Small steel foundries that melt iron in a cupola need a way to turn it into steel one ladle at a time. We want to offer them a side-blown, tilting converter, complete with its frame and powered tilting gear.

1. It converts at least 1.3 t of molten iron a heat. The side lining round the bath is at least 300 mm thick.
2. It takes air at up to 34 kPa from a standing blast main, which ends in a plain DN125 pipe, 139.7 mm outside. The main cannot move or carry load. A blow lasts up to 15 minutes.
3. The crew can sight and rod the tuyeres between heats without tools.
4. It tilts forward at least 115 degrees from upright, to drain slag, and back at least 50 degrees when empty, for repairs. It clears the floor and anything lying on it by 50 mm throughout.
5. It turns through 90 degrees in 15 seconds or less. For pouring it can creep at 1 degree a second or slower.
6. It stays where it is when power fails. One person can then turn a full vessel through 90 degrees by hand within 10 minutes, with no more than 200 N on the handle. The motor must not be able to start meanwhile.
7. The crane over the vessel lifts 1.5 t. Nothing heavier may have to come off for relining, old lining included.
8. It takes up no more than 4 m along the tilting axis, drive included, and stands on M24 foundation bolts. Supply is 400 V, three-phase.
9. We expect to sell 6 a year, built to order. This is a middle-priced machine: buyers pay for soundness and easy repair, not for looks.

# The design

**The bath sets the vessel**

I start with the metal. A shell 1,524 mm across, of 12 mm plate with 330 mm of lining, leaves a bore of 840 mm. The tuyeres' centres lie 410 mm above the hearth and their bore is 32 mm, so the bath can stand 394 mm deep. That holds π × 0.42² × 0.394 × 7 = 1.53 t.

The lining wears out, so the vessel has to open. A one-piece vessel would have to be relined through its mouth or lifted whole, and I estimate the lined, tilting mass at 9.0 t against a 1.5 t crane. So I part it above the trunnions, with two 25 mm flanges and 36 M20 bolts. The conical nose comes off on three hooks. Its lining is only 110 mm thick over most of its height, which keeps it to an estimated 1.3 t. It also keeps the centre of gravity just below the axis, by an estimated 14 mm, so a vessel tilted forward tends to swing back.

**How high to hang it**

The front lip is 1,370 mm from the tilting axis and the back lip about 1,575 mm. To turn right over, the axis would have to stand 1,625 mm up, to clear the floor by 50 mm. Nobody needs that, and every ladle would have to be lifted higher. I stop at 132 degrees forward and 60 back, with the axis at 1,440 mm. The lip then passes 109 mm above the floor, between the rails. An axis 60 mm lower would miss the clearance.

**Air into a turning vessel**

A hose to the wind box is the simple answer. But the box's cover lies 0.9 m from the axis, so in 192 degrees the hose's end would sweep 0.9 × 3.35 = 3.0 m beside hot metal. I bring the air through the left trunnion instead, which has a 125 mm bore. A stuffing box turns with it round the standing pipe and squeezes three rings of graphite packing on to it. Nothing is bolted to the main.

From the trunnion the air passes through a welded bracket and a duct into the wind box. The duct's 50 x 190 mm inside gives 9,500 mm², and the six tuyeres together 4,830 mm², so the tuyeres govern the flow. A hinged door faces them, held by one wing nut. Tilting forward lifts the tuyeres clear of the metal.

The hot vessel grows along its axis: 2,231 mm between bearings × 12 × 10⁻⁶ × 150 K = 4.0 mm, or 6.7 mm at 250 K with a worn lining. The right bearing therefore locates the vessel, and the left journal can slide 10 mm outward. The main's end must be set at least 10 mm short of the floor of its 25 mm recess.

**Carrying it**

Vessel and metal weigh 10.5 t, or 103 kN. The gear overhangs the right bearing, so I allow 60 kN there. On a 250 mm journal in a greased bronze bush with 220 mm of bearing length, that is 1.1 MPa. Each trunnion's bracket stands on a curved 20 mm pad, held by 24 rivets of 16 mm. Their direct shear is 60,000 / (24 × 201) = 12 MPa. The load also acts 313 mm outside the shell, and that moment pulls the outer rows with about 17 MPa.

**Turning and holding it**

If the metal swung round as a solid lump, it would pull 1,530 × 9.81 × 0.633 = 9.5 kNm. It spreads along the wall instead, and I estimate 6.7 kNm. Friction adds about 1.3 kNm at the trunnions and 1.5 at the pinion shaft, so I design for 10 kNm.

A worm wheel straight on the trunnion would save a gear pair. But even 1,430 mm across it would have only 238 teeth of module 6. With a worm 40% efficient at rest, and no pinion shaft to add friction, the motor would need 8,000 / (238 × 0.4) = 84 Nm, and a bronze wheel of that size would need an oil-tight case round it. So a 130-tooth cast steel gear of module 11 goes on the trunnion, with a 20-tooth pinion below it and the worm wheel on the pinion's shaft. The wheel's teeth then carry 5.3 kN, or 5,300 / (48 × 6 × 0.44) = 42 MPa. The spur teeth carry 10,000 / 0.715 = 14.0 kN, about 31 MPa at the pinion's roots. The gear's key bears on its hub with 111,000 / (10 × 95) = 117 MPa.

The pinion overhangs its bushes, and its 90 mm shaft bends enough to slope about 0.2 mm across the gear's face. I crown the pinion's flanks off by 0.15 mm toward the worm case, to take out most of that.

The ratio is 96 × 6.5 = 624. At rest I expect the worm to be only 40% efficient, so it needs 10,000 / (624 × 0.4) = 40 Nm. That is the full rating of a 4 kW, 960 rpm motor. An inverter runs it from 3 to 48 Hz. The worm's lead angle is 3.8 degrees, so its friction resists back-driving, and a spring brake holds as well. A cam switch stops the motor two degrees before dogs on the drive flange meet a fixed block. From 60 degrees forward on, it allows only the creep speed.

For power cuts, a chain joins the worm to a hand shaft with a square end. A cap covers the square, and a sensor lets the motor run only while the cap is in.

**Making six a year**

Six a year pay for no press tools. Shell, nose and bands are rolled from S235 and welded, and the bottom is spun. Frame, brackets and wind box are cut plate, with open seams for the torch. Trunnion seats and pedestal heads are milled after welding. Gear and bearing housings are cast steel, and the worm case is cast iron, all with draft and about 4 mm of stock on machined faces. Trunnions are turned from S355. Pinion, shaft and worm are 42CrMo4, the worm hardened and ground. The linings are poured round formers, each after its own part of the vessel is welded. Motor, switch, sensor, taper rollers, seals, chain, coupling, keys and fasteners are bought.

**Putting it together**

The frame is welded, milled and anchored first. The worm case is built up with its shafts and bolted down, then the motor and hand drive follow. The body gets its trunnions, bearings and gear on the floor, and is lowered on to the pedestals by a hired crane, because it weighs more than 1.5 t. Ground 3 mm shims bring the bearings into line. The swivel, body lining and wind box cover come next, and the lined nose last.

**Check against the brief**

1. Heat and lining: met, 1.53 t against 1.3 t and 330 mm against 300.
2. Air: the plain pipe fits and carries no bolts. Tightness at 34 kPa, through a 15-minute blow, and the packing's drag on the main are to be tested. The air also pushes the main back, with 0.034 × 15,300 = 520 N. The main may carry neither load, so a clamp on the frame must hold the pipe's end. The O-ring on the bracket is the part I would watch, since it sits nearest the hot shell. With a worn lining it would reach about 20 + 250 = 270 °C, and its rubber stands only about 200. Graphite rings must replace it and the one at the trunnion's flange. The silicone gaskets of the wind box's cover and door sit nearer the shell than that flange, and must give way to soft ones that stand 300 °C.
3. Tuyeres: met, with one wing nut and a door.
4. Tilt: met. The switch allows 130 degrees forward and 58 back, against 115 and 50, and the lip clears the floor by 109 mm, so the 40 mm rails by at least 69. Going back past upright with metal in would flood the tuyeres. The cam switch stops the motor at upright, but from there only the crew's discipline prevents it. A padlocked stop must keep the drive flange from turning back past upright, but leave it free to turn forward, and come out only when the vessel is empty. The cam for upright must then trip two degrees sooner, or a full vessel would run on into that stop.
5. Speed: missed past 60 degrees forward. At 48 Hz it turns at 1.48 rpm, so 90 degrees take about 10 s, but only short of that angle. From upright to 90 degrees takes about a minute, because the cam switch holds the last 30 degrees to the creep speed. I keep that for a safe pour, but a key switch must lift the limit for single moves of an empty vessel, which then take the 10 s. With metal in, the 15 s stay missed there, and we have yet to ask you whether that will do. At 1.48 rpm the two degrees before a stop pass in 2 / (1.48 × 6) = 0.2 s, so whether the brake is quick enough must be tested. The creep target is met: at 3 Hz it turns 0.55 degrees a second. The motor has no torque to spare there, so a full pour must be tested.
6. Power failure: brake and worm hold it. Even without friction, only about 6,700 / 624 = 11 Nm would reach the brake, but its rating isn't specified yet and must be at least that. The crank needs 40 × 25/19 / 0.35 = 150 N and 119 turns, about 6 minutes at 20 a minute. Both are to be tested. While cranking, the brake is latched open and the worm alone holds. Once moving, it may slip, so the latch must give way to a pedal at the crank that sets the brake when let go. The cap's sensor blocks the motor.
7. Relining: the nose is an estimated 1.3 t against the crane's 1.5 t, to be weighed with its old lining and whatever slag and steel stick to it. The body stays put, and its old lining is broken out in pieces.
8. Space and supply: met, 3.53 m of the 4 m allowed, from gland to sole plate, with 12 holes for M24 bolts and a 400 V motor.
9. Price: not costed, and it must be before release. Nothing needs a press tool, but the large gear, the bearing housings, the worm case, its hood and the worm wheel need patterns.

One more weak spot is mine: the large gear and pinion run open, and the site must fence them. A fixed guard on the frame must enclose both instead.

You will not yet find these six changes in the model that follows. All six hold up its release: three protect your crew, and three bring the empty vessel's speed, the air joints and the load on the main up to your brief.

design.py (build123d, millimetres) builds the pieces and their assembly, and ends with product, the parts list, where each made piece names the folder of its shop programs. Part 1 of 3:

FILE: design.py
"""Tilting side-blown steel converter for heats of 1.5 t, with spur and worm drive."""
from math import acos, asin, atan, cos, degrees, hypot, pi, radians, sin, sqrt, tan

from build123d import *


# Vessel
AXIS_Z, SEAM_Z, JOINT_Z = 1440, 560, 2125
TILT = (-60, 132)  # from stop to stop
SHELL_R, PLATE = 762, 12
ROOT_GAP, FIT_UP = 1, 0.1  # weld gaps: in a butt seam, and round a piece that is slipped in
CROWN_R, KNUCKLE_R = 1524, 150
FLANGE_R, FLANGE_T, BOLT_R, BAYS = 845, 25, 812, 36
BAND_R, BAND_H = SHELL_R + FIT_UP + PLATE, 100
GUSSET_W, GUSSET_H, GUSSET_T = 66, 90, 10
NOSE_Z = JOINT_Z + FLANGE_T + BAND_H - 10
NOSE_TAPER, LIP_H, MOUTH_SLOPE, MOUTH_BAND = 0.48, 330, 29, 85  # the front of the nose stands upright
HOOK_ANGLE, HOOK_H, HOOK_T = 76, 25, 25
HOOK_ANGLES = (-HOOK_ANGLE, HOOK_ANGLE, 180)  # on three slings the nose hangs level
LUG_ANGLE, LUG_W, LUG_T, LUG_FOOT, LUG_RISE, LUG_TAB, LUG_BEND, LUG_R = 79, 40, 20, 90, 110, 100, 20, 35
LINING, HEARTH_Z, SHRINK_GAP, LINING_DENSITY = 330, 610, 0.5, 2.15
NOSE_LINING, NOSE_RAMP, SHELF_W = 110, 160, 80  # the light nose keeps the vessel's weight below its axis
VENT_D, VENT_Z, VENT_ANGLES = 10, 1410, (-107, -73)  # let the steam out while the lining dries
TUYERE_D, TUYERE_Z, TUYERE_ANGLES = 32, HEARTH_Z + 410, [90 + 7 * (k - 2.5) for k in range(6)]

# Trunnions; x is counted outward from the vessel's middle
PAD_R, PAD_T, PAD_H, PAD_ANGLE = SHELL_R + FIT_UP, 20, 720, 60
RIVET_D, RIVET_GRIP, RIVET_PITCH, RIVET_ANGLE = 16, 32.3, 110, 26
BOX_W, BOX_H, BOX_T, BOX_X, FACE_T = 400, 500, 15, 835, 20
BOX_ROOT = sqrt((PAD_R + PAD_T) ** 2 - (BOX_W / 2 - BOX_T) ** 2)
SEAT_X = BOX_X + FACE_T
SPOOL_D, SPOOL_WALL, SPOOL_L, SPOOL_T, RIB_H, RIB_T = 273, 25, 80, 25, 60, 15
SQUARE_W, SQUARE_H, SQUARE_X, POINTER_R = 460, 430, SEAT_X + 2 * SPOOL_T + SPOOL_L, 325
DRIVE_FLANGE_D, TRUNNION_FLANGE_T = 500, 40
SHOULDER_D, JOURNAL_D, JOURNAL_PLAY, GEAR_SEAT_D = 280, 250, 0.3, 180
AIR_BORE, HEAT_PLAY, COLD_PLAY = 125, 10, 4  # the left journal slides outward in its bush as the shell grows
SPIGOT, SPIGOT_PLAY, FOOT_SPIGOT_D = 6, 0.15, 160  # each joint is faced and centred in line after welding
CORD, GROOVE_W, GROOVE_H, FOOT_RING_D, FLANGE_RING_D = 5, 7, 3.8, 190, 310  # O-rings in the air side's joints
STOP_W, STOP_H, STOP_GAP, DOG_W, DOG_R = 80, 85, 8, 70, 295
SPOOL_BOLTS = [(s * 170, 80 * (k - 2.5)) for s in (-1, 1) for k in range(6)]
SQUARE_BOLTS = [(s * 195, t * 180) for s in (-1, 1) for t in (-1, 1)]
DRIVE_BOLTS = [(190 * cos(a), 190 * sin(a)) for a in (radians(22.5 + 45 * k) for k in range(8))]

# Frame and main bearings
RAIL_W, RAIL_T, RAIL_X0, SOLE_T, FRONT_Y, BACK_Y = 100, 40, -925, 20, -640, 960
SOLE_Z = RAIL_T + SOLE_T
LEFT_SOLE, RIGHT_SOLE = (-1375, -755), (660, 2000)
BEARER_XS, BEARER_BOLT_YS = (-1275, -875, 750, 1200, 1470, 1900), (-200, 200)
ANCHOR_D, ANCHOR_YS = 26, (-320, 780)  # for M24 foundation bolts
LEFT_X, RIGHT_X = -1156, 1075
PEDESTAL_W, HEAD_L, HEAD_T, HEAD_Z, FOOT_L, LEG_T = 220, 640, 60, 1215, 900, 20
HEAD_SHIM = 3  # ground to suit, so that the two bearings line up
LEG_H = HEAD_Z - HEAD_T - SOLE_Z
RAKE = atan((FOOT_L - HEAD_L) / 2 / LEG_H)
FLARE_H, WIDE_FLARE, NARROW_FLARE = 490, 200, 100
WINDOW_Z, WINDOW_H, WINDOW_TOP, WINDOW_FOOT, WINDOW_R, FRAME_W, FRAME_T = 170, 670, 200, 380, 30, 100, 10
CLEAT, CLEAT_ZS = (65, 50, 20), (1185, 865)
HOUSING_R, HOUSING_FOOT, HOUSING_RIB, SPOT_FACE = 220, 70, 26, 3
HOUSING_DROP = AXIS_Z - HEAD_Z
HOUSING_BOLTS = [(s * 265, t * 60) for s in (-1, 1) for t in (-1, 1)]
CLAMP_D, STOCK, DRAFT = 8, 4, 1.2  # clamping holes, machining stock and draft of the castings
RIB_CLAMPS = [(s * x, -125) for s in (-1, 1) for x in (215, 255)]
FOOT_CLAMPS = [(s * 305, t * 90) for s in (-1, 1) for t in (-1, 1)]
BUSH_D, BUSH_L, PRESS = 280, 226, 0.08
GREASE_W, GREASE_H = 6, 2  # a groove round the bore of each bush
NIPPLE_PITCH, NIPPLE_CORE = 1, 9  # M10 x 1, for grease nipples DIN 71412
GREASE_ANGLE, PIN_ANGLE, PIN_D, PIN_L = 135, 105, 12, 90  # the pin keeps the bush from turning and creeping

# Air swivel, duct and wind box
PIPE_D, PIPE_ENTRY = 140, 25  # the blast main's plain end, DN125 pipe of 139.7, slides in through gland and packing
SWIVEL_X = -LEFT_X + BUSH_L / 2 + COLD_PLAY
COLLAR_D, COLLAR_T = 410, 75
SLEEVE_D, SLEEVE_L, RIM_D, RIM_T = 288, 203, 298, 25
PACKING, PACKING_L, STUFFING_L = 16, 48, 73
TAIL_D, TAIL_X = PIPE_D + 2 * PACKING, SWIVEL_X + SLEEVE_L - STUFFING_L
LOCK_Z, LOCK_W, LOCK_R, LOCK_ANGLES = 95, 17, 83, (135, 225)  # set screws lock the sleeve in a groove of the trunnion
GLAND_X, GLAND_T, GLAND_L, GLAND_PCD = TAIL_X + PACKING_L, 30, 52, 258
DUCT_W, DUCT_H, DUCT_WALL, DUCT_R, DUCT_Y = 60, 200, 5, 375, 790
DUCT_X = (BOX_ROOT + BOX_X) / 2
WIND_W, WIND_H, WIND_Z, WIND_Y, WIND_T, WIND_RIM = 780, 680, 1240, 880, 10, 50
WIND_ROOT = sqrt(SHELL_R**2 - (WIND_W / 2) ** 2)
WIND_BEVEL = sqrt(SHELL_R**2 - (WIND_W / 2 - WIND_T) ** 2) - WIND_ROOT
WIND_FLANGE_T, GASKET_T = 15, 3
COVER_BOLTS = [(i * (WIND_W + 56) / 4, j * (WIND_H + 56) / 4) for i in range(-2, 3) for j in range(-2, 3) if 2 in (abs(i), abs(j))]
SIGHT, DOOR_LAP, DOOR_T, DOOR_GAP, DOOR_GASKET_T = (620, 70), 25, 10, 4, 6  # the door that the tuyeres are sighted and rodded through
PIVOT_X, PIVOT_H, PIVOT_D, PIVOT_PLAY, LUG_EYE = 365, 20, 12, 0.2, 18
ARM_TOP, ARM_GAP, ARM_TIP, DOOR_OPEN, SWING_L = 64, 16, 15, 110, 80
COVER_Y, CLEVIS_GRIP, HINGE_GRIP = WIND_Y + WIND_FLANGE_T + GASKET_T + PLATE, ARM_GAP + 2 * PLATE, ARM_GAP + 4 * PLATE + 0.6

# Spur drive
MODULE, GEAR_TEETH, PINION_TEETH, GEAR_BACKLASH = 11, 130, 20, 0.8
GEAR_X, GEAR_W, PINION_W = 1280, 130, 140
LEAD_RELIEF = 0.15  # the pinion's flanks are crowned off toward the worm case, so that they bear evenly as its shaft bends
SPOKES, SPOKE_W, RIM_R, TYRE_R, WINDOW_ROOT, BEAD, HUB_R, HUB_L = 8, 115, 645, 678, 255, 18, 225, 182
HUB_FACE_R = 150  # the hub is faced so far out: it seats on the trunnion's shoulder, and takes the right bearing's thrust
PINION_Z = AXIS_Z - MODULE * (GEAR_TEETH + PINION_TEETH) / 2
SHAFT_D, PINION_SEAT_D, END_PLATE_T, END_PLATE_PCD, SLIP = 90, 80, 20, 110, 0.04
# Parallel keys, DIN 6885 A: width, height, length, depth in the shaft
GEAR_KEY, PINION_KEY, WHEEL_KEY = (45, 25, 140, 15), (22, 14, 110, 9), (25, 14, 100, 9)
MOTOR_KEY, SPROCKET_KEY, HAND_KEY = (10, 8, 63, 5), (10, 8, 32, 5), (8, 7, 28, 4)

# Worm gear
CASE_X, CASE_R, CASE_W, CASE_WALL, SUMP_L = 1690, 330, 180, 15, 500
CASE_DROP = PINION_Z - SOLE_Z
JOINT_L, JOINT_W, JOINT_T, HOOD_FLANGE, CASE_FOOT_L, CASE_FOOT_W, CASE_FOOT_T = 760, 250, 25, 20, 520, 320, 25
BOSS_R, BOSS_L, BARREL_R, BARREL_L, CASE_BORE = 100, 320, 100, 560, 110
CAP_W, CAP_L, CAP_H, CAP_Z = 320, 290, 60, 118  # the hood is the cap of both bearings, with a bolt boss at each side
CAP_BOLTS, HOOD_BOLTS = ([(s * x, t * z) for s in (-1, 1) for t in (-1, 1)] for x, z in ((130, CAP_Z), (355, 70)))
DOWEL_D, DOWEL_L, DOWEL_SEAT, DOWEL_Z, HUB_PLAY, WIPER_D, WIPER_T = 10, 20, 14, 95, 0.3, 100, 7
CASE_BOLTS = [(s * 210, t * 132) for s in (-1, 1) for t in (-1, 1)]
CASE_CLAMPS = [(s * 175, t * 145) for s in (-1, 1) for t in (-1, 1)]
LEVEL_AT, PLUG_R, PLUG_Z = (-140, -340), 35, 110  # the oil stands 35 up the worm, and into its rollers
DRAIN_AT, BREATHER_ANGLE = (0, -500), 55
PLUG_PITCH, PLUG_L = 1.5, 10  # M20 x 1.5, for the breather and for taper plugs DIN 909, which seal in the thread
LIMIT_BOLTS, LIMIT_SHAFT, STUB = [(s * 35, -68) for s in (-1, 1)], 12, 20  # the limit switch on the pinion shaft's end
DRIVER, DRIVER_Z, DRIVER_SLOT, LIMIT_BORE = (4, 40), 8, (5, 17), 14  # its cross pin floats in a slot, so that it takes no thrust or side load
WORM_MODULE, WHEEL_TEETH, WORM_D, WORM_L, WORM_BACKLASH = 6, 96, 90, 130, 0.5
LEAD_ANGLE = asin(WORM_MODULE / WORM_D)
LEAD, WHEEL_R = pi * WORM_MODULE / cos(LEAD_ANGLE), WORM_MODULE * WHEEL_TEETH / 2 / cos(LEAD_ANGLE)
WORM_DROP = WHEEL_R + WORM_D / 2
WORM_Z = PINION_Z - WORM_DROP
WHEEL_W, WHEEL_RIM_R, WHEEL_WEB, WHEEL_HUB_D, WHEEL_HUB_L, WHEEL_CLAMP_R = 48, 255, 30, 150, 120, 170
WORM_BODY_D, WORM_JOURNAL_D, WORM_END_D, THRUST_Y, COUPLING_Y, END_PLAY = 70, 50, 38, 205, 310, 0.2
CARTRIDGE_D, CARTRIDGE_T, CARTRIDGE_PCD, SEAL_D, SEAL_T, SNOUT, WORM_SHIM = 180, 15, 148, 68, 8, (80, 12), 1
ROLLER_OD, ROLLER_T, CONE_W, CUP_W = 90, 21.75, 20, 17  # taper roller bearing 30210
MOTOR_Y, MOTOR_H, MOTOR_SHAFT_L, POST = 490, 132, 80, 60  # IEC frame 132M
MOTOR_FEET = [(s * 108, z) for s in (-1, 1) for z in (89, 267)]
COWL_R, COWL_L, COWL_FOOT, COWL_Y = 80, 180, 50, 397  # the guard over the coupling
COWL_BOLTS = [(s * (COWL_R + 35), 0) for s in (-1, 1)]

# Hand drive, for a crank when the power fails
CHAIN_PITCH, ROLLER_D, CHAIN_SPAN, HAND_TEETH, WORM_TEETH = 15.875, 10.16, 269, 25, 19  # chain 10B, 56 links with 0.5 of slack
CHAIN_Y, SPROCKET_L, SPROCKET_T = -454.2, 40, 9
HAND_Z, HAND_D, HAND_COLLAR, SQUARE_END = WORM_Z + CHAIN_SPAN, 30, (42, 35), (22, 25)
STAND_Y, STAND_W, STAND_FOOT, STAND_CAP, STAND_BASE, STAND_T, CHANNEL = -540, 100, 300, 210, 480, 40, (40, 6)
EYE_R, EYE_H, EYE_FOOT, EYE_FOOT_T, EYE_BOLT, STAND_BOLT = 45, 50, 190, 20, 72, 60
EYE_SHIM, SOCKET_D, SOCKET_L, HAND_CAP = 2, 60, 25, (80, 55)  # the shim sets the chain's slack; the cap plugs into the bearing
SENSOR_ANGLE, THUMB_ANGLE, NIPPLE_ANGLE = 180, 120, 135
SENSOR_PITCH = 1  # M12 x 1, for a proximity switch to IEC 60947-5-2
CRANK_R, CRANK_T, CRANK_AT = 350, 20, (1940, 330)  # it is kept on the sole, beside the motor
STAND_H = HAND_Z - EYE_H - EYE_SHIM - 2 * STAND_T - SOLE_Z
STAND_LEAN = atan((STAND_FOOT - STAND_CAP) / 2 / STAND_H)
GUARD_TOP, GUARD_FOOT, GUARD_W, GUARD_T = 92, 122, 70, 3
GUARD_POST_D, GUARD_POST_YS, GUARD_TUBE = 20, (-85, 150), (88.9, 4)

UP = (Align.CENTER, Align.CENTER, Align.MIN)
DOWN = (Align.CENTER, Align.CENTER, Align.MAX)
RIVETS = [(side + RIVET_ANGLE * i / 3, RIVET_PITCH * j) for side in (0, 180) for i in range(-3, 4) for j in range(-3, 4) if 3 in (abs(i), abs(j))]
BAY_ANGLES = [360 * k / BAYS for k in range(BAYS)]
HUB_X, PINION_X = GEAR_X - HUB_L / 2, GEAR_X - PINION_W / 2
SPROCKET_Y = CHAIN_Y + SPROCKET_L - SPROCKET_T / 2  # the worm's front shoulder
HAND_Y = CHAIN_Y + SPROCKET_T / 2  # the hand shaft's back end
HAND_COLLAR_Z = HAND_Y - STAND_Y + STAND_W / 2 - SOCKET_L + END_PLAY
GUARD_BACK_Y = STAND_Y + STAND_W / 2 + GUARD_T + GUARD_W


def on_x(x, z=AXIS_Z, way=1, y=0):
    """A place whose Z runs along the trunnions and whose Y is up."""
    return Location(Plane((x, y, z), x_dir=(0, way, 0), z_dir=(way, 0, 0)))


def on_y(y, z, way=1, x=CASE_X):
    """A place whose Z runs along the worm and whose Y is up."""
    return Location(Plane((x, y, z), x_dir=(-way, 0, 0), z_dir=(0, way, 0)))


def radial(angle, r, z):
    """A place at that radius whose Z points away from the Z axis."""
    return Rot(0, 0, angle) * Pos(r, 0, z) * Rot(0, 90, 0)


def ring_of(pcd, count, start=45):
    return [(pcd / 2 * cos(a), pcd / 2 * sin(a)) for a in (radians(start + 360 * k / count) for k in range(count))]


def tapped(d, depth):
    """A blind thread down from Z = 0, with the tap drill's run-on below it."""
    core = d - {8: 1.25, 10: 1.5, 12: 1.75, 16: 2, 20: 2.5}[d]
    return turned([(0, 0), (d / 2, 0), (d / 2, -depth), (core / 2, -depth), (core / 2, -depth - d / 2), (0, -depth - d / 2 - 0.3 * core)])


def turned(profile):
    """The solid that a profile of (radius, z) sweeps about Z."""
    with BuildPart(mode=Mode.PRIVATE) as body:
        with BuildSketch(Plane.XZ):
            Polygon(*profile, align=None)
        revolve(axis=Axis.Z)
    return body.part


def stepped(steps, bore=0, bevel=1):
    """The profile of a shaft of (diameter, from, to) steps, with chamfered shoulders and ends."""
    points = []
    for before, (d, z0, z1), after in zip([(0,), *steps], steps, [*steps[1:], (0,)]):
        points += [(d / 2 - bevel, z0), (d / 2, z0 + bevel)] if d > before[0] + 2 * bevel else [(d / 2, z0)]
        points += [(d / 2, z1 - bevel), (d / 2 - bevel, z1)] if d > after[0] + 2 * bevel else [(d / 2, z1)]
    return [(bore / 2, steps[0][1]), *points, (bore / 2, steps[-1][2])]


def key_seat(key, d, z):
    """The place of a key that lies along Z, on the +X side of a shaft."""
    return Location(Plane((d / 2 - key[3], 0, z), x_dir=(0, 0, 1), z_dir=(1, 0, 0)))


def keyed_bore(key, d):
    with BuildSketch(mode=Mode.PRIVATE) as bore:
        Circle(d / 2)
        Rectangle(keyway_top(key, d), key[0], align=(Align.MIN, Align.CENTER))
    return bore.sketch


def keyway_top(key, d):
    return d / 2 - key[3] + key[1] + 0.4


def gear_outline(module, count, backlash, root_round):
    """Involute teeth of 20 degrees, one of them on +X; root_round is the height of the round root, in modules."""
    pitch, pressure = module * count / 2, radians(20)
    base, root, tip = pitch * cos(pressure), pitch - 1.25 * module, pitch + module
    involute = lambda a: tan(a) - a
    half = lambda r: (pi / 2 - backlash / module) / count + involute(pressure) - involute(acos(min(1, base / r)))
    at = lambda r, a: (r * cos(a), r * sin(a))
    low = root + root_round * module
    flank, steps = (Spline, 4) if count < 60 else (ThreePointArc, 2)  # with many teeth the involute is an arc to within 0.03
    radii = [low + (tip - low) * k / steps for k in range(steps + 1)]
    with BuildLine(mode=Mode.PRIVATE) as tooth:
        flank(*[at(r, -half(r)) for r in radii])
        ThreePointArc(at(tip, -half(tip)), at(tip, 0), at(tip, half(tip)))
        flank(*[at(r, half(r)) for r in radii[::-1]])
        ThreePointArc(at(low, half(low)), at(root, pi / count), at(low, 2 * pi / count - half(low)))
    return Face(Wire([edge.rotate(Axis.Z, 360 * k / count) for k in range(count) for edge in tooth.wire().edges()]))


def rolled(inside, thickness, height, start=None, angle=None):
    """A rolled plate on Z = 0; a full ring has its seam at the front."""
    gap = degrees(ROOT_GAP / inside)
    with BuildPart(mode=Mode.PRIVATE) as plate:
        with BuildSketch(Plane.XZ.rotated((0, 0, gap / 2 - 90 if start is None else start))):
            with Locations((inside, 0)):
                Rectangle(thickness, height, align=(Align.MIN, Align.MIN))
        revolve(axis=Axis.Z, revolution_arc=angle or 360 - gap)
    return plate.part


def holed_plate(width, height, thickness, holes=(), d=0, bore=0):
    with BuildPart(mode=Mode.PRIVATE) as plate:
        Box(width, height, thickness, align=UP)
        if holes:
            with Locations(*holes):
                Hole(d / 2)
        if bore:
            Hole(bore / 2)
    return plate.part


def make_ring(outside, bore, length):
    return turned([(bore / 2, 0), (outside / 2, 0), (outside / 2, length), (bore / 2, length)])


def groove(d, z):
    """The groove in the face at z for an O-ring of that mean diameter, which lies against its outer wall."""
    return Pos(0, 0, z - GROOVE_H) * make_ring(d + CORD, d + CORD - 2 * GROOVE_W, GROOVE_H)


def grease_groove(bore, z):
    return Pos(0, 0, z - GREASE_W / 2) * make_ring(bore + 2 * GREASE_H, bore - 1, GREASE_W)


# Vessel


def make_shell():
    with BuildPart() as shell:
        add(rolled(SHELL_R - PLATE, PLATE, JOINT_Z - SEAM_Z))
        with Locations(*[radial(a, SHELL_R, AXIS_Z - SEAM_Z + z) for a, z in RIVETS]):
            Hole(RIVET_D / 2 + 0.5, 2 * PLATE)
        with Locations(*[radial(a, SHELL_R, TUYERE_Z - SEAM_Z) for a in TUYERE_ANGLES]):
            Hole(TUYERE_D / 2, 2 * PLATE)
        with Locations(*[radial(a, SHELL_R, VENT_Z - SEAM_Z) for a in VENT_ANGLES]):
            Hole(VENT_D / 2, 2 * PLATE)
    return shell.part


def dish(inset):
    """The solid torispherical head below Z = 0, so far inside the bottom's outer face."""
    knuckle = Vector(SHELL_R - KNUCKLE_R, 0)
    crown = Vector(0, sqrt((CROWN_R - KNUCKLE_R) ** 2 - knuckle.X**2))
    blend = knuckle + (knuckle - crown).normalized() * (KNUCKLE_R - inset)
    pole, rim = crown - (0, CROWN_R - inset), (SHELL_R - inset, 0)
    with BuildPart(mode=Mode.PRIVATE) as head:
        with BuildSketch(Plane.XZ):
            with BuildLine():
                arc = RadiusArc(pole, blend, inset - CROWN_R, mode=Mode.PRIVATE)
                Polyline(*[arc @ (k / 24) for k in range(25)])  # the crown is dished ring by ring
                RadiusArc(blend, rim, inset - KNUCKLE_R)
                Polyline(rim, (0, 0), pole)
            make_face()
        revolve(axis=Axis.Z)
    return head.part


def make_bottom():
    with BuildPart() as bottom:
        add(dish(0))
        add(dish(PLATE), mode=Mode.SUBTRACT)
    return bottom.part


def make_joint_flange():
    with BuildPart() as flange:
        Cylinder(FLANGE_R, FLANGE_T, align=UP)
        Hole(SHELL_R + FIT_UP)
        with PolarLocations(BOLT_R, BAYS, 180 / BAYS):
            Hole(11)
    return flange.part


def make_lining_shelf():  # carries the nose's lining when the nose is lifted
    return make_ring(2 * SHELL_R, 2 * (SHELL_R - SHELF_W), PLATE)


def make_band():
    return rolled(BAND_R - PLATE, PLATE, BAND_H)


def make_gusset():
    with BuildPart() as gusset:
        with BuildSketch():
            Polygon((8, 0), (GUSSET_W, 0), (GUSSET_W, 6), (6, GUSSET_H), (0, GUSSET_H), (0, 8), align=None)
        extrude(amount=GUSSET_T)
    return gusset.part


def nose_plane(angle, h=0):
    """The plane that touches the nose so far round from the front and so high: Y runs up the cone, Z out of it."""
    s, c, r = sin(radians(angle)), cos(radians(angle)), SHELL_R - NOSE_TAPER * h
    normal, up = Vector(s, -c, NOSE_TAPER * (1 - c)), Vector(-NOSE_TAPER * s, NOSE_TAPER * (c - 1), 1)
    return Plane((r * s, r * (1 - c) - SHELL_R, h), x_dir=up.cross(normal), z_dir=normal)

def mouth_h(angle):
    rise = tan(radians(MOUTH_SLOPE)) * (1 - cos(radians(angle)))
    return (LIP_H + SHELL_R * rise) / (1 + NOSE_TAPER * rise)


def nose_section(angle, band=False):
    """The four corners of the nose's plate, or of the mouth band on it: inside low, outside low, outside high, inside high."""
    high = nose_plane(angle, mouth_h(angle))
    low = high.origin - high.y_dir * MOUTH_BAND if band else nose_plane(angle).origin
    inside, outside = (high.z_dir * d for d in ((FIT_UP, FIT_UP + PLATE) if band else (-PLATE, 0)))
    return [low + inside, low + outside, high.origin + outside, high.origin + inside]


def nose_angles(count):
    gap = degrees(ROOT_GAP / SHELL_R)
    return [gap / 2 + (360 - gap) * k / count for k in range(count + 1)]


def conical_plate(band):
    with BuildPart(mode=Mode.PRIVATE) as cone:
        loft([Face(Wire.make_polygon(nose_section(a, band))) for a in nose_angles(48)])
    return cone.part


def make_nose():
    return conical_plate(band=False)


def make_mouth_band():
    return conical_plate(band=True)


def make_hook():
    with BuildPart() as hook:
        with BuildSketch():
            with BuildLine():
                Polyline((0, 160), (0, 0), (60, 0), (60, 20), (45, 110), (45, 155))
                ThreePointArc((45, 155), (87, 195), (128, 160))
                ThreePointArc((128, 160), (141, 150), (152, 163))
                ThreePointArc((152, 163), (75, 230), (0, 160))
            make_face()
        extrude(amount=HOOK_T)
    return hook.part


def lug_head(hand):
    """The lug's outline above its bend; the tab points to the lip."""
    side, tip = LUG_W / 2, -LUG_W / 2 - LUG_TAB
    points = [(side, 0), (side, LUG_RISE), (-side, LUG_RISE), (tip, LUG_RISE - 30), (tip, LUG_RISE - LUG_W - 30), (-side, LUG_RISE - LUG_W), (-side, 0)]
    return [(hand * x, y) for x, y in points]


def make_rim_lug(hand):
    """A strap on the mouth band, bent upright at the rim."""
    upright = Plane(Pos(0, 0, LUG_R + LUG_T) * Rot(LUG_BEND, 0, 0) * Pos(0, 0, -LUG_R - LUG_T))
    with BuildPart() as lug:
        Box(LUG_W, LUG_FOOT, LUG_T, align=(Align.CENTER, Align.MAX, Align.MIN))
        revolve(lug.faces().sort_by(Axis.Y)[-1], Axis((0, 0, LUG_R + LUG_T), (1, 0, 0)), LUG_BEND)
        with BuildSketch(upright):
            Polygon(*lug_head(hand)[::hand], align=None)
        extrude(amount=LUG_T)
    return lug.part


def make_body_lining():
    with BuildPart() as lining:
        Cylinder(SHELL_R - PLATE - SHRINK_GAP, JOINT_Z - SEAM_Z, align=UP)
        add(dish(PLATE + SHRINK_GAP))
        with Locations((0, 0, HEARTH_Z - SEAM_Z)):
            Cylinder(SHELL_R - PLATE - LINING, JOINT_Z, align=UP, mode=Mode.SUBTRACT)
        with Locations(*[radial(a, SHELL_R, TUYERE_Z - SEAM_Z) for a in TUYERE_ANGLES]):
            Hole(TUYERE_D / 2, LINING + 2 * PLATE)
        with Locations(*[radial(a, SHELL_R, AXIS_Z - SEAM_Z + z) for a, z in RIVETS]):
            Hole(RIVET_D * 0.9, PLATE + 0.65 * RIVET_D)
    return lining.part


def nose_room(h, wall):
    """The round room at that height of the nose, inside a wall so thick."""
    back = wall * hypot(1, 2 * NOSE_TAPER)
    return Pos(0, -NOSE_TAPER * h - (back - wall) / 2, h) * Circle(SHELL_R - NOSE_TAPER * h - (back + wall) / 2)


def make_nose_lining():
    low, high = JOINT_Z - NOSE_Z, mouth_h(180)
    lip, back = (nose_section(a)[3] for a in (0, 180))
    mouth = Plane((lip + back) / 2, x_dir=(1, 0, 0), z_dir=Vector(1, 0, 0).cross(back - lip))
    outside = [nose_room(h, PLATE + SHRINK_GAP) for h in (low, high)]
    inside = [Pos(0, 0, low) * Circle(SHELL_R - PLATE - LINING), *[nose_room(h, PLATE + NOSE_LINING) for h in (low + NOSE_RAMP, high)]]
    with BuildPart() as lining:
        loft(outside)
        Cylinder(SHELL_R - SHRINK_GAP, 3 * high, mode=Mode.INTERSECT)
        split(bisect_by=mouth, keep=Keep.BOTTOM)
        loft(inside, ruled=True, mode=Mode.SUBTRACT)
        add(Pos(0, 0, low) * make_ring(2 * SHELL_R, 2 * (SHELL_R - SHELF_W - 2 * SHRINK_GAP), PLATE), mode=Mode.SUBTRACT)
    return lining.part


# Trunnions


def make_pad():
    with BuildPart() as pad:
        add(rolled(PAD_R, PAD_T, PAD_H, -PAD_ANGLE / 2, PAD_ANGLE))
        with Locations(*[radial(a, PAD_R, PAD_H / 2 + z) for a, z in RIVETS if a < 90]):
            Hole(RIVET_D / 2 + 0.5, 2 * PAD_T)
    return pad.part


def make_bracket_side():
    return holed_plate(BOX_X - BOX_ROOT, BOX_H, BOX_T)


def with_port(plate, x=0, y=0):
    with BuildPart() as ported:
        add(plate)
        with BuildSketch():
            with Locations((x, y)):
                RectangleRounded(DUCT_W - 2 * DUCT_WALL, DUCT_H - 2 * DUCT_WALL, DUCT_WALL)
        extrude(amount=BOX_T, mode=Mode.SUBTRACT)
    return ported.part


def make_bracket_outlet():
    return with_port(make_bracket_side())


def saddle(reach, width, radius, thickness):
    """A plate from the vessel's round out to X = reach."""
    with BuildPart(mode=Mode.PRIVATE) as plate:
        Box(reach, width, thickness, align=(Align.MIN, Align.CENTER, Align.MIN))
        Hole(radius + FIT_UP)
    return plate.part


def make_bracket_end():
    return saddle(BOX_X, BOX_W - 2 * BOX_T, PAD_R + PAD_T, BOX_T)


def make_air_face():
    with BuildPart() as face:
        add(holed_plate(BOX_W, BOX_H, FACE_T, SPOOL_BOLTS, 20, FOOT_SPIGOT_D))
        add(groove(FOOT_RING_D, FACE_T), mode=Mode.SUBTRACT)
    return face.part


def make_drive_face():
    return holed_plate(BOX_W, BOX_H, FACE_T, DRIVE_BOLTS, 20, SHOULDER_D)


def make_spool_foot():
    with BuildPart() as foot:
        add(holed_plate(BOX_W, BOX_H, SPOOL_T, SPOOL_BOLTS, 22))
        Cylinder((FOOT_SPIGOT_D - SPIGOT_PLAY) / 2, SPIGOT, align=DOWN)
        Hole(AIR_BORE / 2)
    return foot.part


def make_spool_tube():
    with BuildPart() as tube:
        Cylinder(SPOOL_D / 2, SPOOL_L, align=UP)
        Hole(SPOOL_D / 2 - SPOOL_WALL)
    return tube.part


def make_spool_rib():
    return holed_plate(SPOOL_L, RIB_H, RIB_T)


def square_flange(thickness, bore, hole, pointer):
    with BuildPart(mode=Mode.PRIVATE) as flange:
        with BuildSketch() as outline:
            RectangleRounded(SQUARE_W, SQUARE_H, 15)
            with Locations((0, SQUARE_H / 2)):
                Rectangle(70, 110)
            if pointer:
                Polygon((-SQUARE_W / 2, 30), (-POINTER_R, 1), (-POINTER_R, -1), (-SQUARE_W / 2, -30), align=None)
        extrude(amount=thickness)
        Hole(bore / 2)
        with Locations(*SQUARE_BOLTS):
            Hole(hole / 2)
    return flange.part


def make_spool_flange():
    with BuildPart() as flange:
        add(square_flange(SPOOL_T, AIR_BORE, 22, pointer=False))
        with Locations((0, 0, SPOOL_T)):
            Hole(SHOULDER_D / 2, SPIGOT + 0.5)
        add(groove(FLANGE_RING_D, SPOOL_T), mode=Mode.SUBTRACT)
    return flange.part


def make_air_flange():
    return square_flange(TRUNNION_FLANGE_T, SHOULDER_D + 2 * FIT_UP, 20, pointer=True)


AIR_SHOULDER, DRIVE_SHOULDER = -LEFT_X - BUSH_L / 2 - HEAT_PLAY, RIGHT_X - BUSH_L / 2 - 0.5
AIR_TRUNNION = stepped([(SHOULDER_D - SPIGOT_PLAY, SQUARE_X - SPIGOT, AIR_SHOULDER), (JOURNAL_D - JOURNAL_PLAY, AIR_SHOULDER, SWIVEL_X),
                        (TAIL_D - SPIGOT_PLAY, SWIVEL_X, TAIL_X)], AIR_BORE, 2)
DRIVE_TRUNNION = stepped([(SHOULDER_D - SPIGOT_PLAY, SEAT_X - SPIGOT, DRIVE_SHOULDER), (JOURNAL_D - JOURNAL_PLAY, DRIVE_SHOULDER, HUB_X),
                          (GEAR_SEAT_D - SLIP, HUB_X, HUB_X + HUB_L - 1)], 0, 2)


def make_air_trunnion():
    with BuildPart() as trunnion:
        add(turned(AIR_TRUNNION))
        with Locations((0, 0, TAIL_X)):
            Hole(PIPE_D / 2 + 1, PIPE_ENTRY)
        add(Pos(0, 0, SWIVEL_X + LOCK_Z - LOCK_W / 2) * make_ring(TAIL_D + 1, 2 * LOCK_R, LOCK_W), mode=Mode.SUBTRACT)
    return trunnion.part


def make_drive_flange():
    """Its two dogs meet the stop block at the ends of the tilt."""
    with BuildPart() as flange:
        with BuildSketch():
            Circle(DRIVE_FLANGE_D / 2)
            with Locations(*[Rot(0, 0, -tilt) * Pos(side * (STOP_W + DOG_W) / 2, 0) for tilt, side in zip(TILT, (1, -1))]):
                Rectangle(DOG_W, DOG_R, align=(Align.CENTER, Align.MAX))
        extrude(amount=TRUNNION_FLANGE_T)
        Hole(SHOULDER_D / 2 + FIT_UP)
        with Locations(*DRIVE_BOLTS):
            Hole(11)
    return flange.part


def make_drive_trunnion():
    with BuildPart() as trunnion:
        add(turned(DRIVE_TRUNNION))
        add(key_seat(GEAR_KEY, GEAR_SEAT_D, GEAR_X) * make_key(GEAR_KEY), mode=Mode.SUBTRACT)
        with Locations(*[(x, y, HUB_X + HUB_L - 1) for x, y in ring_of(END_PLATE_PCD, 3, 60)]):
            add(tapped(20, 32), mode=Mode.SUBTRACT)
    return trunnion.part


# Frame


def make_rail():
    return holed_plate(RIGHT_SOLE[1] - RAIL_X0, RAIL_W, RAIL_T)


def make_bearer():
    middle = (FRONT_Y + BACK_Y) / 2
    with BuildPart() as bearer:
        add(holed_plate(RAIL_W, BACK_Y - FRONT_Y - 2 * RAIL_W, RAIL_T, [(0, y - middle) for y in BEARER_BOLT_YS], 24))
        with Locations(*[(0, y - middle) for y in ANCHOR_YS]):
            Hole(ANCHOR_D / 2)
    return bearer.part


def sole(span, threads=()):
    with BuildPart(mode=Mode.PRIVATE) as plate:
        with Locations((span[0], FRONT_Y)):
            Box(span[1] - span[0], BACK_Y - FRONT_Y, SOLE_T, align=Align.MIN)
        with Locations(*[(x, y) for x in BEARER_XS if span[0] < x < span[1] for y in BEARER_BOLT_YS + ANCHOR_YS]):
            Hole(ANCHOR_D / 2)
        for d, points in threads:
            with Locations(*points):
                Hole(d / 2)
    return plate.part


def make_left_sole():
    return sole(LEFT_SOLE)


def make_right_sole():
    drive = [(CASE_X + x, y) for y, x in CASE_BOLTS] + [(CASE_X + s * STAND_BOLT, STAND_Y) for s in (-1, 1)]
    return sole(RIGHT_SOLE, [(20, drive), (8, [(CASE_X + x, COWL_Y + y) for x, y in COWL_BOLTS])])


def make_leg():
    with BuildPart() as leg:
        Box(PEDESTAL_W, (LEG_H - LEG_T * sin(RAKE)) / cos(RAKE), LEG_T, align=(Align.CENTER, Align.MIN, Align.MIN))
    return leg.part


def make_flare(width):
    notch_w, notch_h = 0.35 * width, 52  # lets slag and water out
    with BuildPart() as flare:
        with BuildSketch():
            Polygon((notch_w, 0), (width, 0), (width, 8), (5, FLARE_H), (0, FLARE_H), (0, notch_h), (notch_w, notch_h), align=None)
        extrude(amount=LEG_T)
    return flare.part


def window(grow):
    """The pedestal's window, grown from the middle of its frame."""
    with BuildSketch(mode=Mode.PRIVATE) as hole:
        Polygon((-WINDOW_FOOT / 2, 0), (WINDOW_FOOT / 2, 0), (WINDOW_TOP / 2, WINDOW_H), (-WINDOW_TOP / 2, WINDOW_H), align=None)
        fillet(hole.vertices(), WINDOW_R)
        offset(amount=grow)
    return hole.sketch


def make_web():
    foot = FOOT_L / 2 - LEG_T
    head = foot - LEG_H * tan(RAKE)
    with BuildPart() as web:
        with BuildSketch():
            Polygon((-foot, 0), (foot, 0), (head, LEG_H), (-head, LEG_H), align=None)
            with Locations((0, WINDOW_Z)):
                add(window(FRAME_T / 2 + FIT_UP), mode=Mode.SUBTRACT)
        extrude(amount=LEG_T)
    return web.part


def make_window_frame():
    with BuildPart() as frame:
        with BuildSketch():
            add(window(FRAME_T / 2))
            add(window(-FRAME_T / 2), mode=Mode.SUBTRACT)
            Rectangle(ROOT_GAP, 2 * FRAME_T, mode=Mode.SUBTRACT)
        extrude(amount=FRAME_W / 2, both=True)
    return frame.part


def make_pedestal_head():
    return holed_plate(HEAD_L, PEDESTAL_W, HEAD_T - HEAD_SHIM, HOUSING_BOLTS, 24)


def make_bearing_shim():
    return holed_plate(HEAD_L, PEDESTAL_W, HEAD_SHIM, HOUSING_BOLTS, 26)


def make_stop_block():
    """It fits under the pedestal's head and against its web; X and Y count from the trunnion's seat."""
    top, head, web = -DRIVE_FLANGE_D / 2 - STOP_GAP, RIGHT_X - PEDESTAL_W / 2 - SEAT_X, RIGHT_X - LEG_T / 2 - SEAT_X
    with BuildPart() as block:
        with BuildSketch():
            Polygon((STOP_GAP, top), (STOP_GAP, top - STOP_H), (web, top - STOP_H), (web, -HOUSING_DROP - HEAD_T), (head, -HOUSING_DROP - HEAD_T), (head, top), align=None)
            with Locations((head, -HOUSING_DROP - HEAD_T)):
                Circle(STOP_GAP, mode=Mode.SUBTRACT)
        extrude(amount=STOP_W)
    return block.part


def make_cleat():
    return holed_plate(*CLEAT)


SCALE_T, SCALE_R, SCALE_TICKS = 4, (POINTER_R + 3, POINTER_R + 70), range(-10, 31, 2)


def scale_ticks():
    """Angle and length of each tick: one every two degrees of tilt."""
    return [(a, 25 if a % 10 else 45) for a in SCALE_TICKS]


def scale_outline():
    with BuildSketch(mode=Mode.PRIVATE) as outline:
        Circle(SCALE_R[1])
        Circle(SCALE_R[0], mode=Mode.SUBTRACT)
        Polygon((0, 0), (500, -500), (500, 340), align=None, mode=Mode.INTERSECT)
        with Locations((HEAD_L / 2 - 120, -HOUSING_DROP - 5)):
            Rectangle(100, HEAD_T - 10, align=(Align.MIN, Align.MAX))
    return outline.sketch


def make_tilt_scale():
    with BuildPart() as dial:
        extrude(scale_outline(), SCALE_T)
        for angle, length in scale_ticks():
            with Locations(Rot(0, 0, angle) * Pos(SCALE_R[0] + 2 + length / 2, 0, SCALE_T)):
                Box(length, 0.2, 0.3, align=DOWN, mode=Mode.SUBTRACT)
    return dial.part


def housing_casting():
    with BuildPart(mode=Mode.PRIVATE) as casting:
        with BuildSketch() as outline:
            Circle(HOUSING_R)
            with Locations((0, HOUSING_FOOT - HOUSING_DROP)):
                Rectangle(HEAD_L, HOUSING_FOOT + STOCK + 1, align=(Align.CENTER, Align.MAX))
            fillet([v for v in outline.vertices() if abs(v.X) < HOUSING_R - 1], 15)
        extrude(amount=PEDESTAL_W / 2 + STOCK, both=True, taper=DRAFT)
        with BuildSketch():
            toe, foot = HEAD_L / 2 - 8, HOUSING_FOOT - HOUSING_DROP - 5
            Polygon((-toe, foot), (toe, foot), (HOUSING_R - 14, 90), (14 - HOUSING_R, 90), align=None)
        extrude(amount=HOUSING_RIB / 2, both=True, taper=2)
        with BuildSketch():
            Circle(BUSH_D / 2 - 2 * STOCK)
        extrude(amount=PEDESTAL_W / 2 + STOCK, both=True, taper=-1.5, mode=Mode.SUBTRACT)
    return casting.part


def make_bearing_housing():
    foot = Plane.XZ.offset(HOUSING_DROP - HOUSING_FOOT + SPOT_FACE)
    with BuildPart() as housing:
        add(housing_casting())
        with Locations((0, -HOUSING_DROP)):
            Box(2 * HEAD_L, HEAD_L, PEDESTAL_W, align=(Align.CENTER, Align.MIN, Align.CENTER), mode=Mode.INTERSECT)
        Hole(BUSH_D / 2)
        with Locations(*RIB_CLAMPS):
            Hole(CLAMP_D / 2)
        with Locations(foot), Locations(*HOUSING_BOLTS):
            Hole(12.5, HOUSING_FOOT)
            Cylinder(24, 10, align=DOWN, mode=Mode.SUBTRACT)
        with Locations(foot), Locations(*FOOT_CLAMPS):
            Hole(CLAMP_D / 2, HOUSING_FOOT)
        with Locations(radial(GREASE_ANGLE, HOUSING_R, 0)):
            Hole(5, 14)
            Hole(NIPPLE_CORE / 2, HOUSING_R - JOURNAL_D / 2)
        with Locations(radial(PIN_ANGLE, HOUSING_R, 0)):
            Hole(PIN_D / 2, PIN_L)
    return housing.part


BUSH = stepped([(BUSH_D + PRESS, -BUSH_L / 2, BUSH_L / 2)], JOURNAL_D)


def make_main_bush():
    with BuildPart() as bush:
        add(turned(BUSH))
        add(grease_groove(JOURNAL_D, 0), mode=Mode.SUBTRACT)
        with Locations(radial(GREASE_ANGLE, BUSH_D / 2, 0)):
            Hole(4.25, 20)
        with Locations(radial(PIN_ANGLE, BUSH_D / 2, 0)):
            Hole(PIN_D / 2, 20)
    return bush.part


# Air swivel, duct and wind box


def make_swivel_collar():
    return make_ring(COLLAR_D, SLEEVE_D + 2 * FIT_UP, COLLAR_T)


SLEEVE = stepped([(SLEEVE_D, 0, SLEEVE_L - RIM_T), (RIM_D, SLEEVE_L - RIM_T, SLEEVE_L)], TAIL_D)
GLAND = stepped([(TAIL_D - 0.3, 0, GLAND_L), (RIM_D - 8, GLAND_L, GLAND_L + GLAND_T)], PIPE_D + 1)


def make_swivel_sleeve():
    """The stuffing box: it turns with the trunnion, round the standing end of the blast main."""
    with BuildPart() as sleeve:
        add(turned(SLEEVE))
        with Locations(*[(x, y, SLEEVE_L) for x, y in ring_of(GLAND_PCD, 4)]):
            add(tapped(12, 40), mode=Mode.SUBTRACT)
        with Locations(*[radial(a, SLEEVE_D / 2, LOCK_Z) for a in LOCK_ANGLES]):
            Hole(8, SLEEVE_D / 4)
    return sleeve.part


def make_gland():
    with BuildPart() as gland:
        add(turned(GLAND))
        with Locations(*[(x, y, GLAND_L + GLAND_T) for x, y in ring_of(GLAND_PCD, 4)]):
            CounterSinkHole(6.75, 13.5, counter_sink_angle=90)
    return gland.part


def make_duct():
    with BuildPart() as duct:
        with BuildLine() as path:
            FilletPolyline((-DUCT_X, BOX_W / 2), (-DUCT_X, DUCT_Y), (-WIND_W / 2, DUCT_Y), radius=DUCT_R)
        with BuildSketch(Plane((-DUCT_X, BOX_W / 2, 0), x_dir=(1, 0, 0), z_dir=(0, 1, 0))):
            RectangleRounded(DUCT_W, DUCT_H, 2 * DUCT_WALL)
            RectangleRounded(DUCT_W - 2 * DUCT_WALL, DUCT_H - 2 * DUCT_WALL, DUCT_WALL, mode=Mode.SUBTRACT)
        sweep(path=path.line)
    return duct.part


def make_wind_box_side():
    half = (WIND_Y - WIND_ROOT) / 2
    with BuildPart() as side:
        with BuildSketch(Plane.XZ):
            Polygon((-half, 0), (half, 0), (half, WIND_T), (WIND_BEVEL - half, WIND_T), align=None)
        extrude(amount=WIND_H / 2, both=True)
    return side.part


def make_wind_box_inlet():
    return with_port(make_wind_box_side(), DUCT_Y - (WIND_Y + WIND_ROOT) / 2, AXIS_Z - WIND_Z)

def make_wind_box_end():
    return saddle(WIND_Y, WIND_W - 2 * WIND_T, SHELL_R, WIND_T)


def wind_box_lid(thickness, hole, open_middle):
    with BuildPart(mode=Mode.PRIVATE) as lid:
        with BuildSketch():
            RectangleRounded(WIND_W + 2 * WIND_RIM, WIND_H + 2 * WIND_RIM, 20)
            if open_middle:
                RectangleRounded(WIND_W - 2 * WIND_T, WIND_H - 2 * WIND_T, 5, mode=Mode.SUBTRACT)
        extrude(amount=thickness)
        with Locations(*COVER_BOLTS):
            Hole(hole / 2)
    return lid.part


def make_wind_box_flange():
    return wind_box_lid(WIND_FLANGE_T, 12, True)


def make_cover_gasket():
    return wind_box_lid(GASKET_T, 13.5, True)


def make_wind_box_cover():
    with BuildPart() as cover:
        add(wind_box_lid(PLATE, 13.5, False))
        with BuildSketch():
            with Locations((0, TUYERE_Z - WIND_Z)):
                RectangleRounded(*SIGHT, 10)
        extrude(amount=PLATE, mode=Mode.SUBTRACT)
    return cover.part


def make_door():
    with BuildPart() as door:
        with BuildSketch():
            RectangleRounded(*[side + 2 * DOOR_LAP for side in SIGHT], 10)
        extrude(amount=DOOR_T)
    return door.part


def make_door_gasket():
    with BuildPart() as gasket:
        with BuildSketch():
            RectangleRounded(*[side + 2 * DOOR_LAP - 10 for side in SIGHT], 10)
            RectangleRounded(*SIGHT, 10, mode=Mode.SUBTRACT)
        extrude(amount=DOOR_GASKET_T)
    return gasket.part


def make_door_arm():
    """A strongback, drawn about the hinge: its heel meets the cover when the door is open, and its tip lies beside the swing bolt."""
    top, under, tip = ARM_TOP - PIVOT_H, DOOR_GAP + DOOR_T - PIVOT_H, 2 * PIVOT_X + ARM_TIP
    heel = (PIVOT_H + top * cos(radians(DOOR_OPEN))) / sin(radians(DOOR_OPEN))
    with BuildPart() as arm:
        with BuildSketch():
            Polygon((0, under), (tip - 50, under), (tip - 35, LUG_EYE + 4), (tip, LUG_EYE + 4), (tip, top), (-heel, top), (-LUG_EYE + 2, 0), align=None)
            Circle(LUG_EYE)
        extrude(amount=PLATE)
        Hole((PIVOT_D + PIVOT_PLAY) / 2)
    return arm.part


def make_door_lug():
    with BuildPart() as lug:
        with BuildSketch():
            Circle(LUG_EYE)
            Rectangle(2 * LUG_EYE, PIVOT_H, align=(Align.CENTER, Align.MAX))
        extrude(amount=PLATE)
        Hole((PIVOT_D + PIVOT_PLAY) / 2)
    return lug.part


# Spur drive


def gear_centre():
    """Hub and spokes, with a bead round each window."""
    with BuildSketch(mode=Mode.PRIVATE) as windows:
        Circle(RIM_R)
        Circle(WINDOW_ROOT, mode=Mode.SUBTRACT)
        with PolarLocations(RIM_R / 2, SPOKES):
            Rectangle(RIM_R + 10, SPOKE_W, mode=Mode.SUBTRACT)
        fillet([v for v in windows.vertices() if hypot(v.X, v.Y) < WINDOW_ROOT + 1], 40)
        fillet([v for v in windows.vertices() if hypot(v.X, v.Y) > RIM_R - 1], 60)
    with BuildPart(mode=Mode.PRIVATE) as centre:
        Cylinder(TYRE_R + 5, GEAR_W / 2, align=UP)
        extrude(windows.sketch, GEAR_W / 2, taper=-2, mode=Mode.SUBTRACT)
        with BuildSketch(Plane.XY.offset(GEAR_W / 2)):
            Circle(TYRE_R + 5)
            offset(windows.sketch, BEAD, mode=Mode.SUBTRACT)
        extrude(amount=-8, mode=Mode.SUBTRACT)
        add(turned([(0, 0), (HUB_R, 0), (HUB_R - 5, HUB_L / 2 - 6), (HUB_R - 11, HUB_L / 2), (0, HUB_L / 2)]))
        add(turned([(HUB_FACE_R, HUB_L / 2), (160, 60), (188, 60), (198, HUB_L / 2)]), mode=Mode.SUBTRACT)
        mirror(about=Plane.XY)
    return centre.part


def big_gear_outline():
    return gear_outline(MODULE, GEAR_TEETH, GEAR_BACKLASH, root_round=0.33)


def make_gear():
    with BuildPart() as gear:
        add(gear_centre())
        extrude(keyed_bore(GEAR_KEY, GEAR_SEAT_D), HUB_L, both=True, mode=Mode.SUBTRACT)
        with BuildSketch(Plane.XY.offset(-GEAR_W / 2)):
            add(big_gear_outline())
            Circle(TYRE_R, mode=Mode.SUBTRACT)
        extrude(amount=GEAR_W)
    return gear.part


def end_plate(d, holes):
    with BuildPart(mode=Mode.PRIVATE) as plate:
        Cylinder(d / 2, END_PLATE_T, align=UP)
        with Locations(*holes):
            Hole(11)
    return plate.part


def make_gear_plate():
    return end_plate(GEAR_SEAT_D + 60, ring_of(END_PLATE_PCD, 3, 60))


def make_pinion_plate():
    return end_plate(PINION_SEAT_D + 30, [(0, 0)])


def pinion_sections():
    """The teeth at the free end, in the middle and at the worm case's end."""
    return [Pos(0, 0, k * PINION_W) * gear_outline(MODULE, PINION_TEETH, 0.3 + 2 * LEAD_RELIEF * k**2, root_round=0.55) for k in (0, 0.5, 1)]


def make_pinion():
    with BuildPart() as pinion:
        loft(pinion_sections())
        extrude(keyed_bore(PINION_KEY, PINION_SEAT_D), PINION_W, mode=Mode.SUBTRACT)
    return pinion.part


SHAFT_END, SHAFT_FIT_D = CASE_X + BOSS_L / 2 + STUB, SHAFT_D - 0.08
PINION_SHAFT = stepped([(PINION_SEAT_D - SLIP, PINION_X + 1, PINION_X + PINION_W), (SHAFT_FIT_D, PINION_X + PINION_W, SHAFT_END)])


def make_pinion_shaft():
    with BuildPart() as shaft:
        add(turned(PINION_SHAFT))
        add(key_seat(PINION_KEY, PINION_SEAT_D, GEAR_X) * make_key(PINION_KEY), mode=Mode.SUBTRACT)
        add(key_seat(WHEEL_KEY, SHAFT_D, CASE_X) * make_key(WHEEL_KEY), mode=Mode.SUBTRACT)
        with Locations(Pos(0, 0, PINION_X + 1) * Rot(180, 0, 0)):
            add(tapped(20, 32), mode=Mode.SUBTRACT)
        with Locations((0, 0, SHAFT_END)):
            Hole(LIMIT_BORE / 2, STUB + 8)
            Box(DRIVER_SLOT[0], SHAFT_D, DRIVER_SLOT[1], align=DOWN, mode=Mode.SUBTRACT)
    return shaft.part


# Worm gear


def case_outline(inset):
    """Half round the wheel, and the sump below it."""
    with BuildSketch(mode=Mode.PRIVATE) as outline:
        Circle(CASE_R - inset)
        split(bisect_by=Plane.XZ)
        Rectangle(SUMP_L - 2 * inset, CASE_DROP - 10 - inset, align=(Align.CENTER, Align.MAX))
        fillet([v for v in outline.vertices() if -CASE_R < v.Y < -1], 40)
    return outline.sketch


def case_outside():
    with BuildPart(mode=Mode.PRIVATE) as barrel:
        with BuildSketch():
            Rectangle(BARREL_L + 2 * STOCK + 4, 3 * BARREL_R)
        extrude(amount=BARREL_R + 1, both=True, taper=DRAFT)
        Cylinder(BARREL_R, 2 * BARREL_L, rotation=(0, 90, 0), mode=Mode.INTERSECT)
    with BuildPart(mode=Mode.PRIVATE) as body:
        extrude(case_outline(0), CASE_W / 2, both=True, taper=DRAFT)
        fillet([e for e in body.edges() if abs(e.center().Z) > CASE_W / 2 - 1 and 10 - CASE_DROP + 9 < e.center().Y < -9], 12)
        for length, width, y, align in ((JOINT_L, JOINT_W, STOCK + 2, Align.MAX), (CAP_W, CAP_L, STOCK + 2, Align.MAX), (CASE_FOOT_L, CASE_FOOT_W, -CASE_DROP - STOCK - 2, Align.MIN)):
            with BuildSketch():
                with Locations((0, y)):
                    Rectangle(length, JOINT_T + STOCK + 2, align=(Align.CENTER, align))
            extrude(amount=width / 2, both=True, taper=DRAFT)
        with BuildSketch():
            Circle(BOSS_R)
            split(bisect_by=Plane.XZ.offset(-STOCK - 2))
        extrude(amount=BOSS_L / 2, both=True, taper=DRAFT)
        with Locations((0, -WORM_DROP)):
            add(barrel.part)
        for at, way in ((LEVEL_AT, -1), (DRAIN_AT, 1)):
            with BuildSketch():
                with Locations(at):
                    Circle(PLUG_R)
            extrude(amount=way * PLUG_Z, taper=3)
    return body.part


def case_room():
    with BuildPart(mode=Mode.PRIVATE) as room:
        extrude(case_outline(CASE_WALL), CASE_W / 2 - CASE_WALL, both=True)
        fillet([e for e in room.edges() if abs(e.center().Z) > CASE_W / 2 - CASE_WALL - 1 and e.center().Y < -1], 6)
        Box(2 * (CASE_R - CASE_WALL), 2 * BOSS_R, CASE_W - 2 * CASE_WALL, align=(Align.CENTER, Align.MIN, Align.CENTER))
        with Locations((0, 0, WHEEL_HUB_L / 2 + 5), Pos(0, 0, -WHEEL_HUB_L / 2 - 5) * Rot(180, 0, 0)):
            Cylinder(BOSS_R + 5, CASE_W, align=UP, mode=Mode.SUBTRACT)
        for side in (-1, 1):
            with Locations((side * BARREL_L / 2, -WORM_DROP)):
                Cylinder(BARREL_R - 10, BARREL_L - 2 * THRUST_Y - 20, rotation=(0, 90, 0), mode=Mode.SUBTRACT)
    return room.part


PLUGS = [Pos(*LEVEL_AT, -PLUG_Z) * Rot(180, 0, 0), Pos(*DRAIN_AT, PLUG_Z)]
DOWEL_SEATS = [radial(90, -CASE_BORE / 2, s * DOWEL_Z) for s in (-1, 1)]


def make_worm_case():
    with BuildPart() as case:
        add(case_outside())
        add(case_room(), mode=Mode.SUBTRACT)
        for side in (Align.MIN, Align.MAX):
            with Locations((BARREL_L / 2 if side == Align.MIN else -BARREL_L / 2, -WORM_DROP)):
                Box(10, 2 * BARREL_R + 2, 2 * BARREL_R + 2, align=(side, Align.CENTER, Align.CENTER), mode=Mode.SUBTRACT)
        split(bisect_by=Plane.XZ)
        split(bisect_by=Plane.XZ.offset(CASE_DROP), keep=Keep.BOTTOM)
        Hole(CASE_BORE / 2)
        with Locations((0, -WORM_DROP)):
            Cylinder(CASE_BORE / 2, BARREL_L, rotation=(0, 90, 0), mode=Mode.SUBTRACT)
        for way in (-1, 1):
            with Locations(on_x(way * BARREL_L / 2, 0, way, -WORM_DROP)), Locations(*ring_of(CARTRIDGE_PCD, 4)):
                add(tapped(12, 28), mode=Mode.SUBTRACT)
        for y, points, d in ((0, CAP_BOLTS + HOOD_BOLTS, 16), (CASE_DROP, CASE_BOLTS, 22), (CASE_DROP, CASE_CLAMPS, CLAMP_D)):
            with Locations(Plane.XZ.offset(y)), Locations(*points):
                Hole(d / 2, JOINT_T + 1)
        with Locations(*PLUGS):
            Hole(10, 40)
        with Locations(*DOWEL_SEATS):
            Hole(DOWEL_D / 2, DOWEL_SEAT)
        with Locations(*[(x, y, BOSS_L / 2) for x, y in LIMIT_BOLTS]):
            add(tapped(8, 18), mode=Mode.SUBTRACT)
    return case.part


def hood_dome(inset):
    with BuildPart(mode=Mode.PRIVATE) as dome:
        Cylinder(CASE_R - inset, CASE_W + 10)
        with BuildSketch(Plane.YZ):
            low, high = (CASE_W / 2 - inset - y * tan(radians(1.5)) for y in (-STOCK, CASE_R))
            Polygon((-STOCK, -low), (CASE_R, -high), (CASE_R, high), (-STOCK, low), align=None)
        extrude(amount=CASE_R + 1, both=True, mode=Mode.INTERSECT)
        fillet([e for e in dome.edges() if e.geom_type == GeomType.ELLIPSE], 45 - inset)
    return dome.part
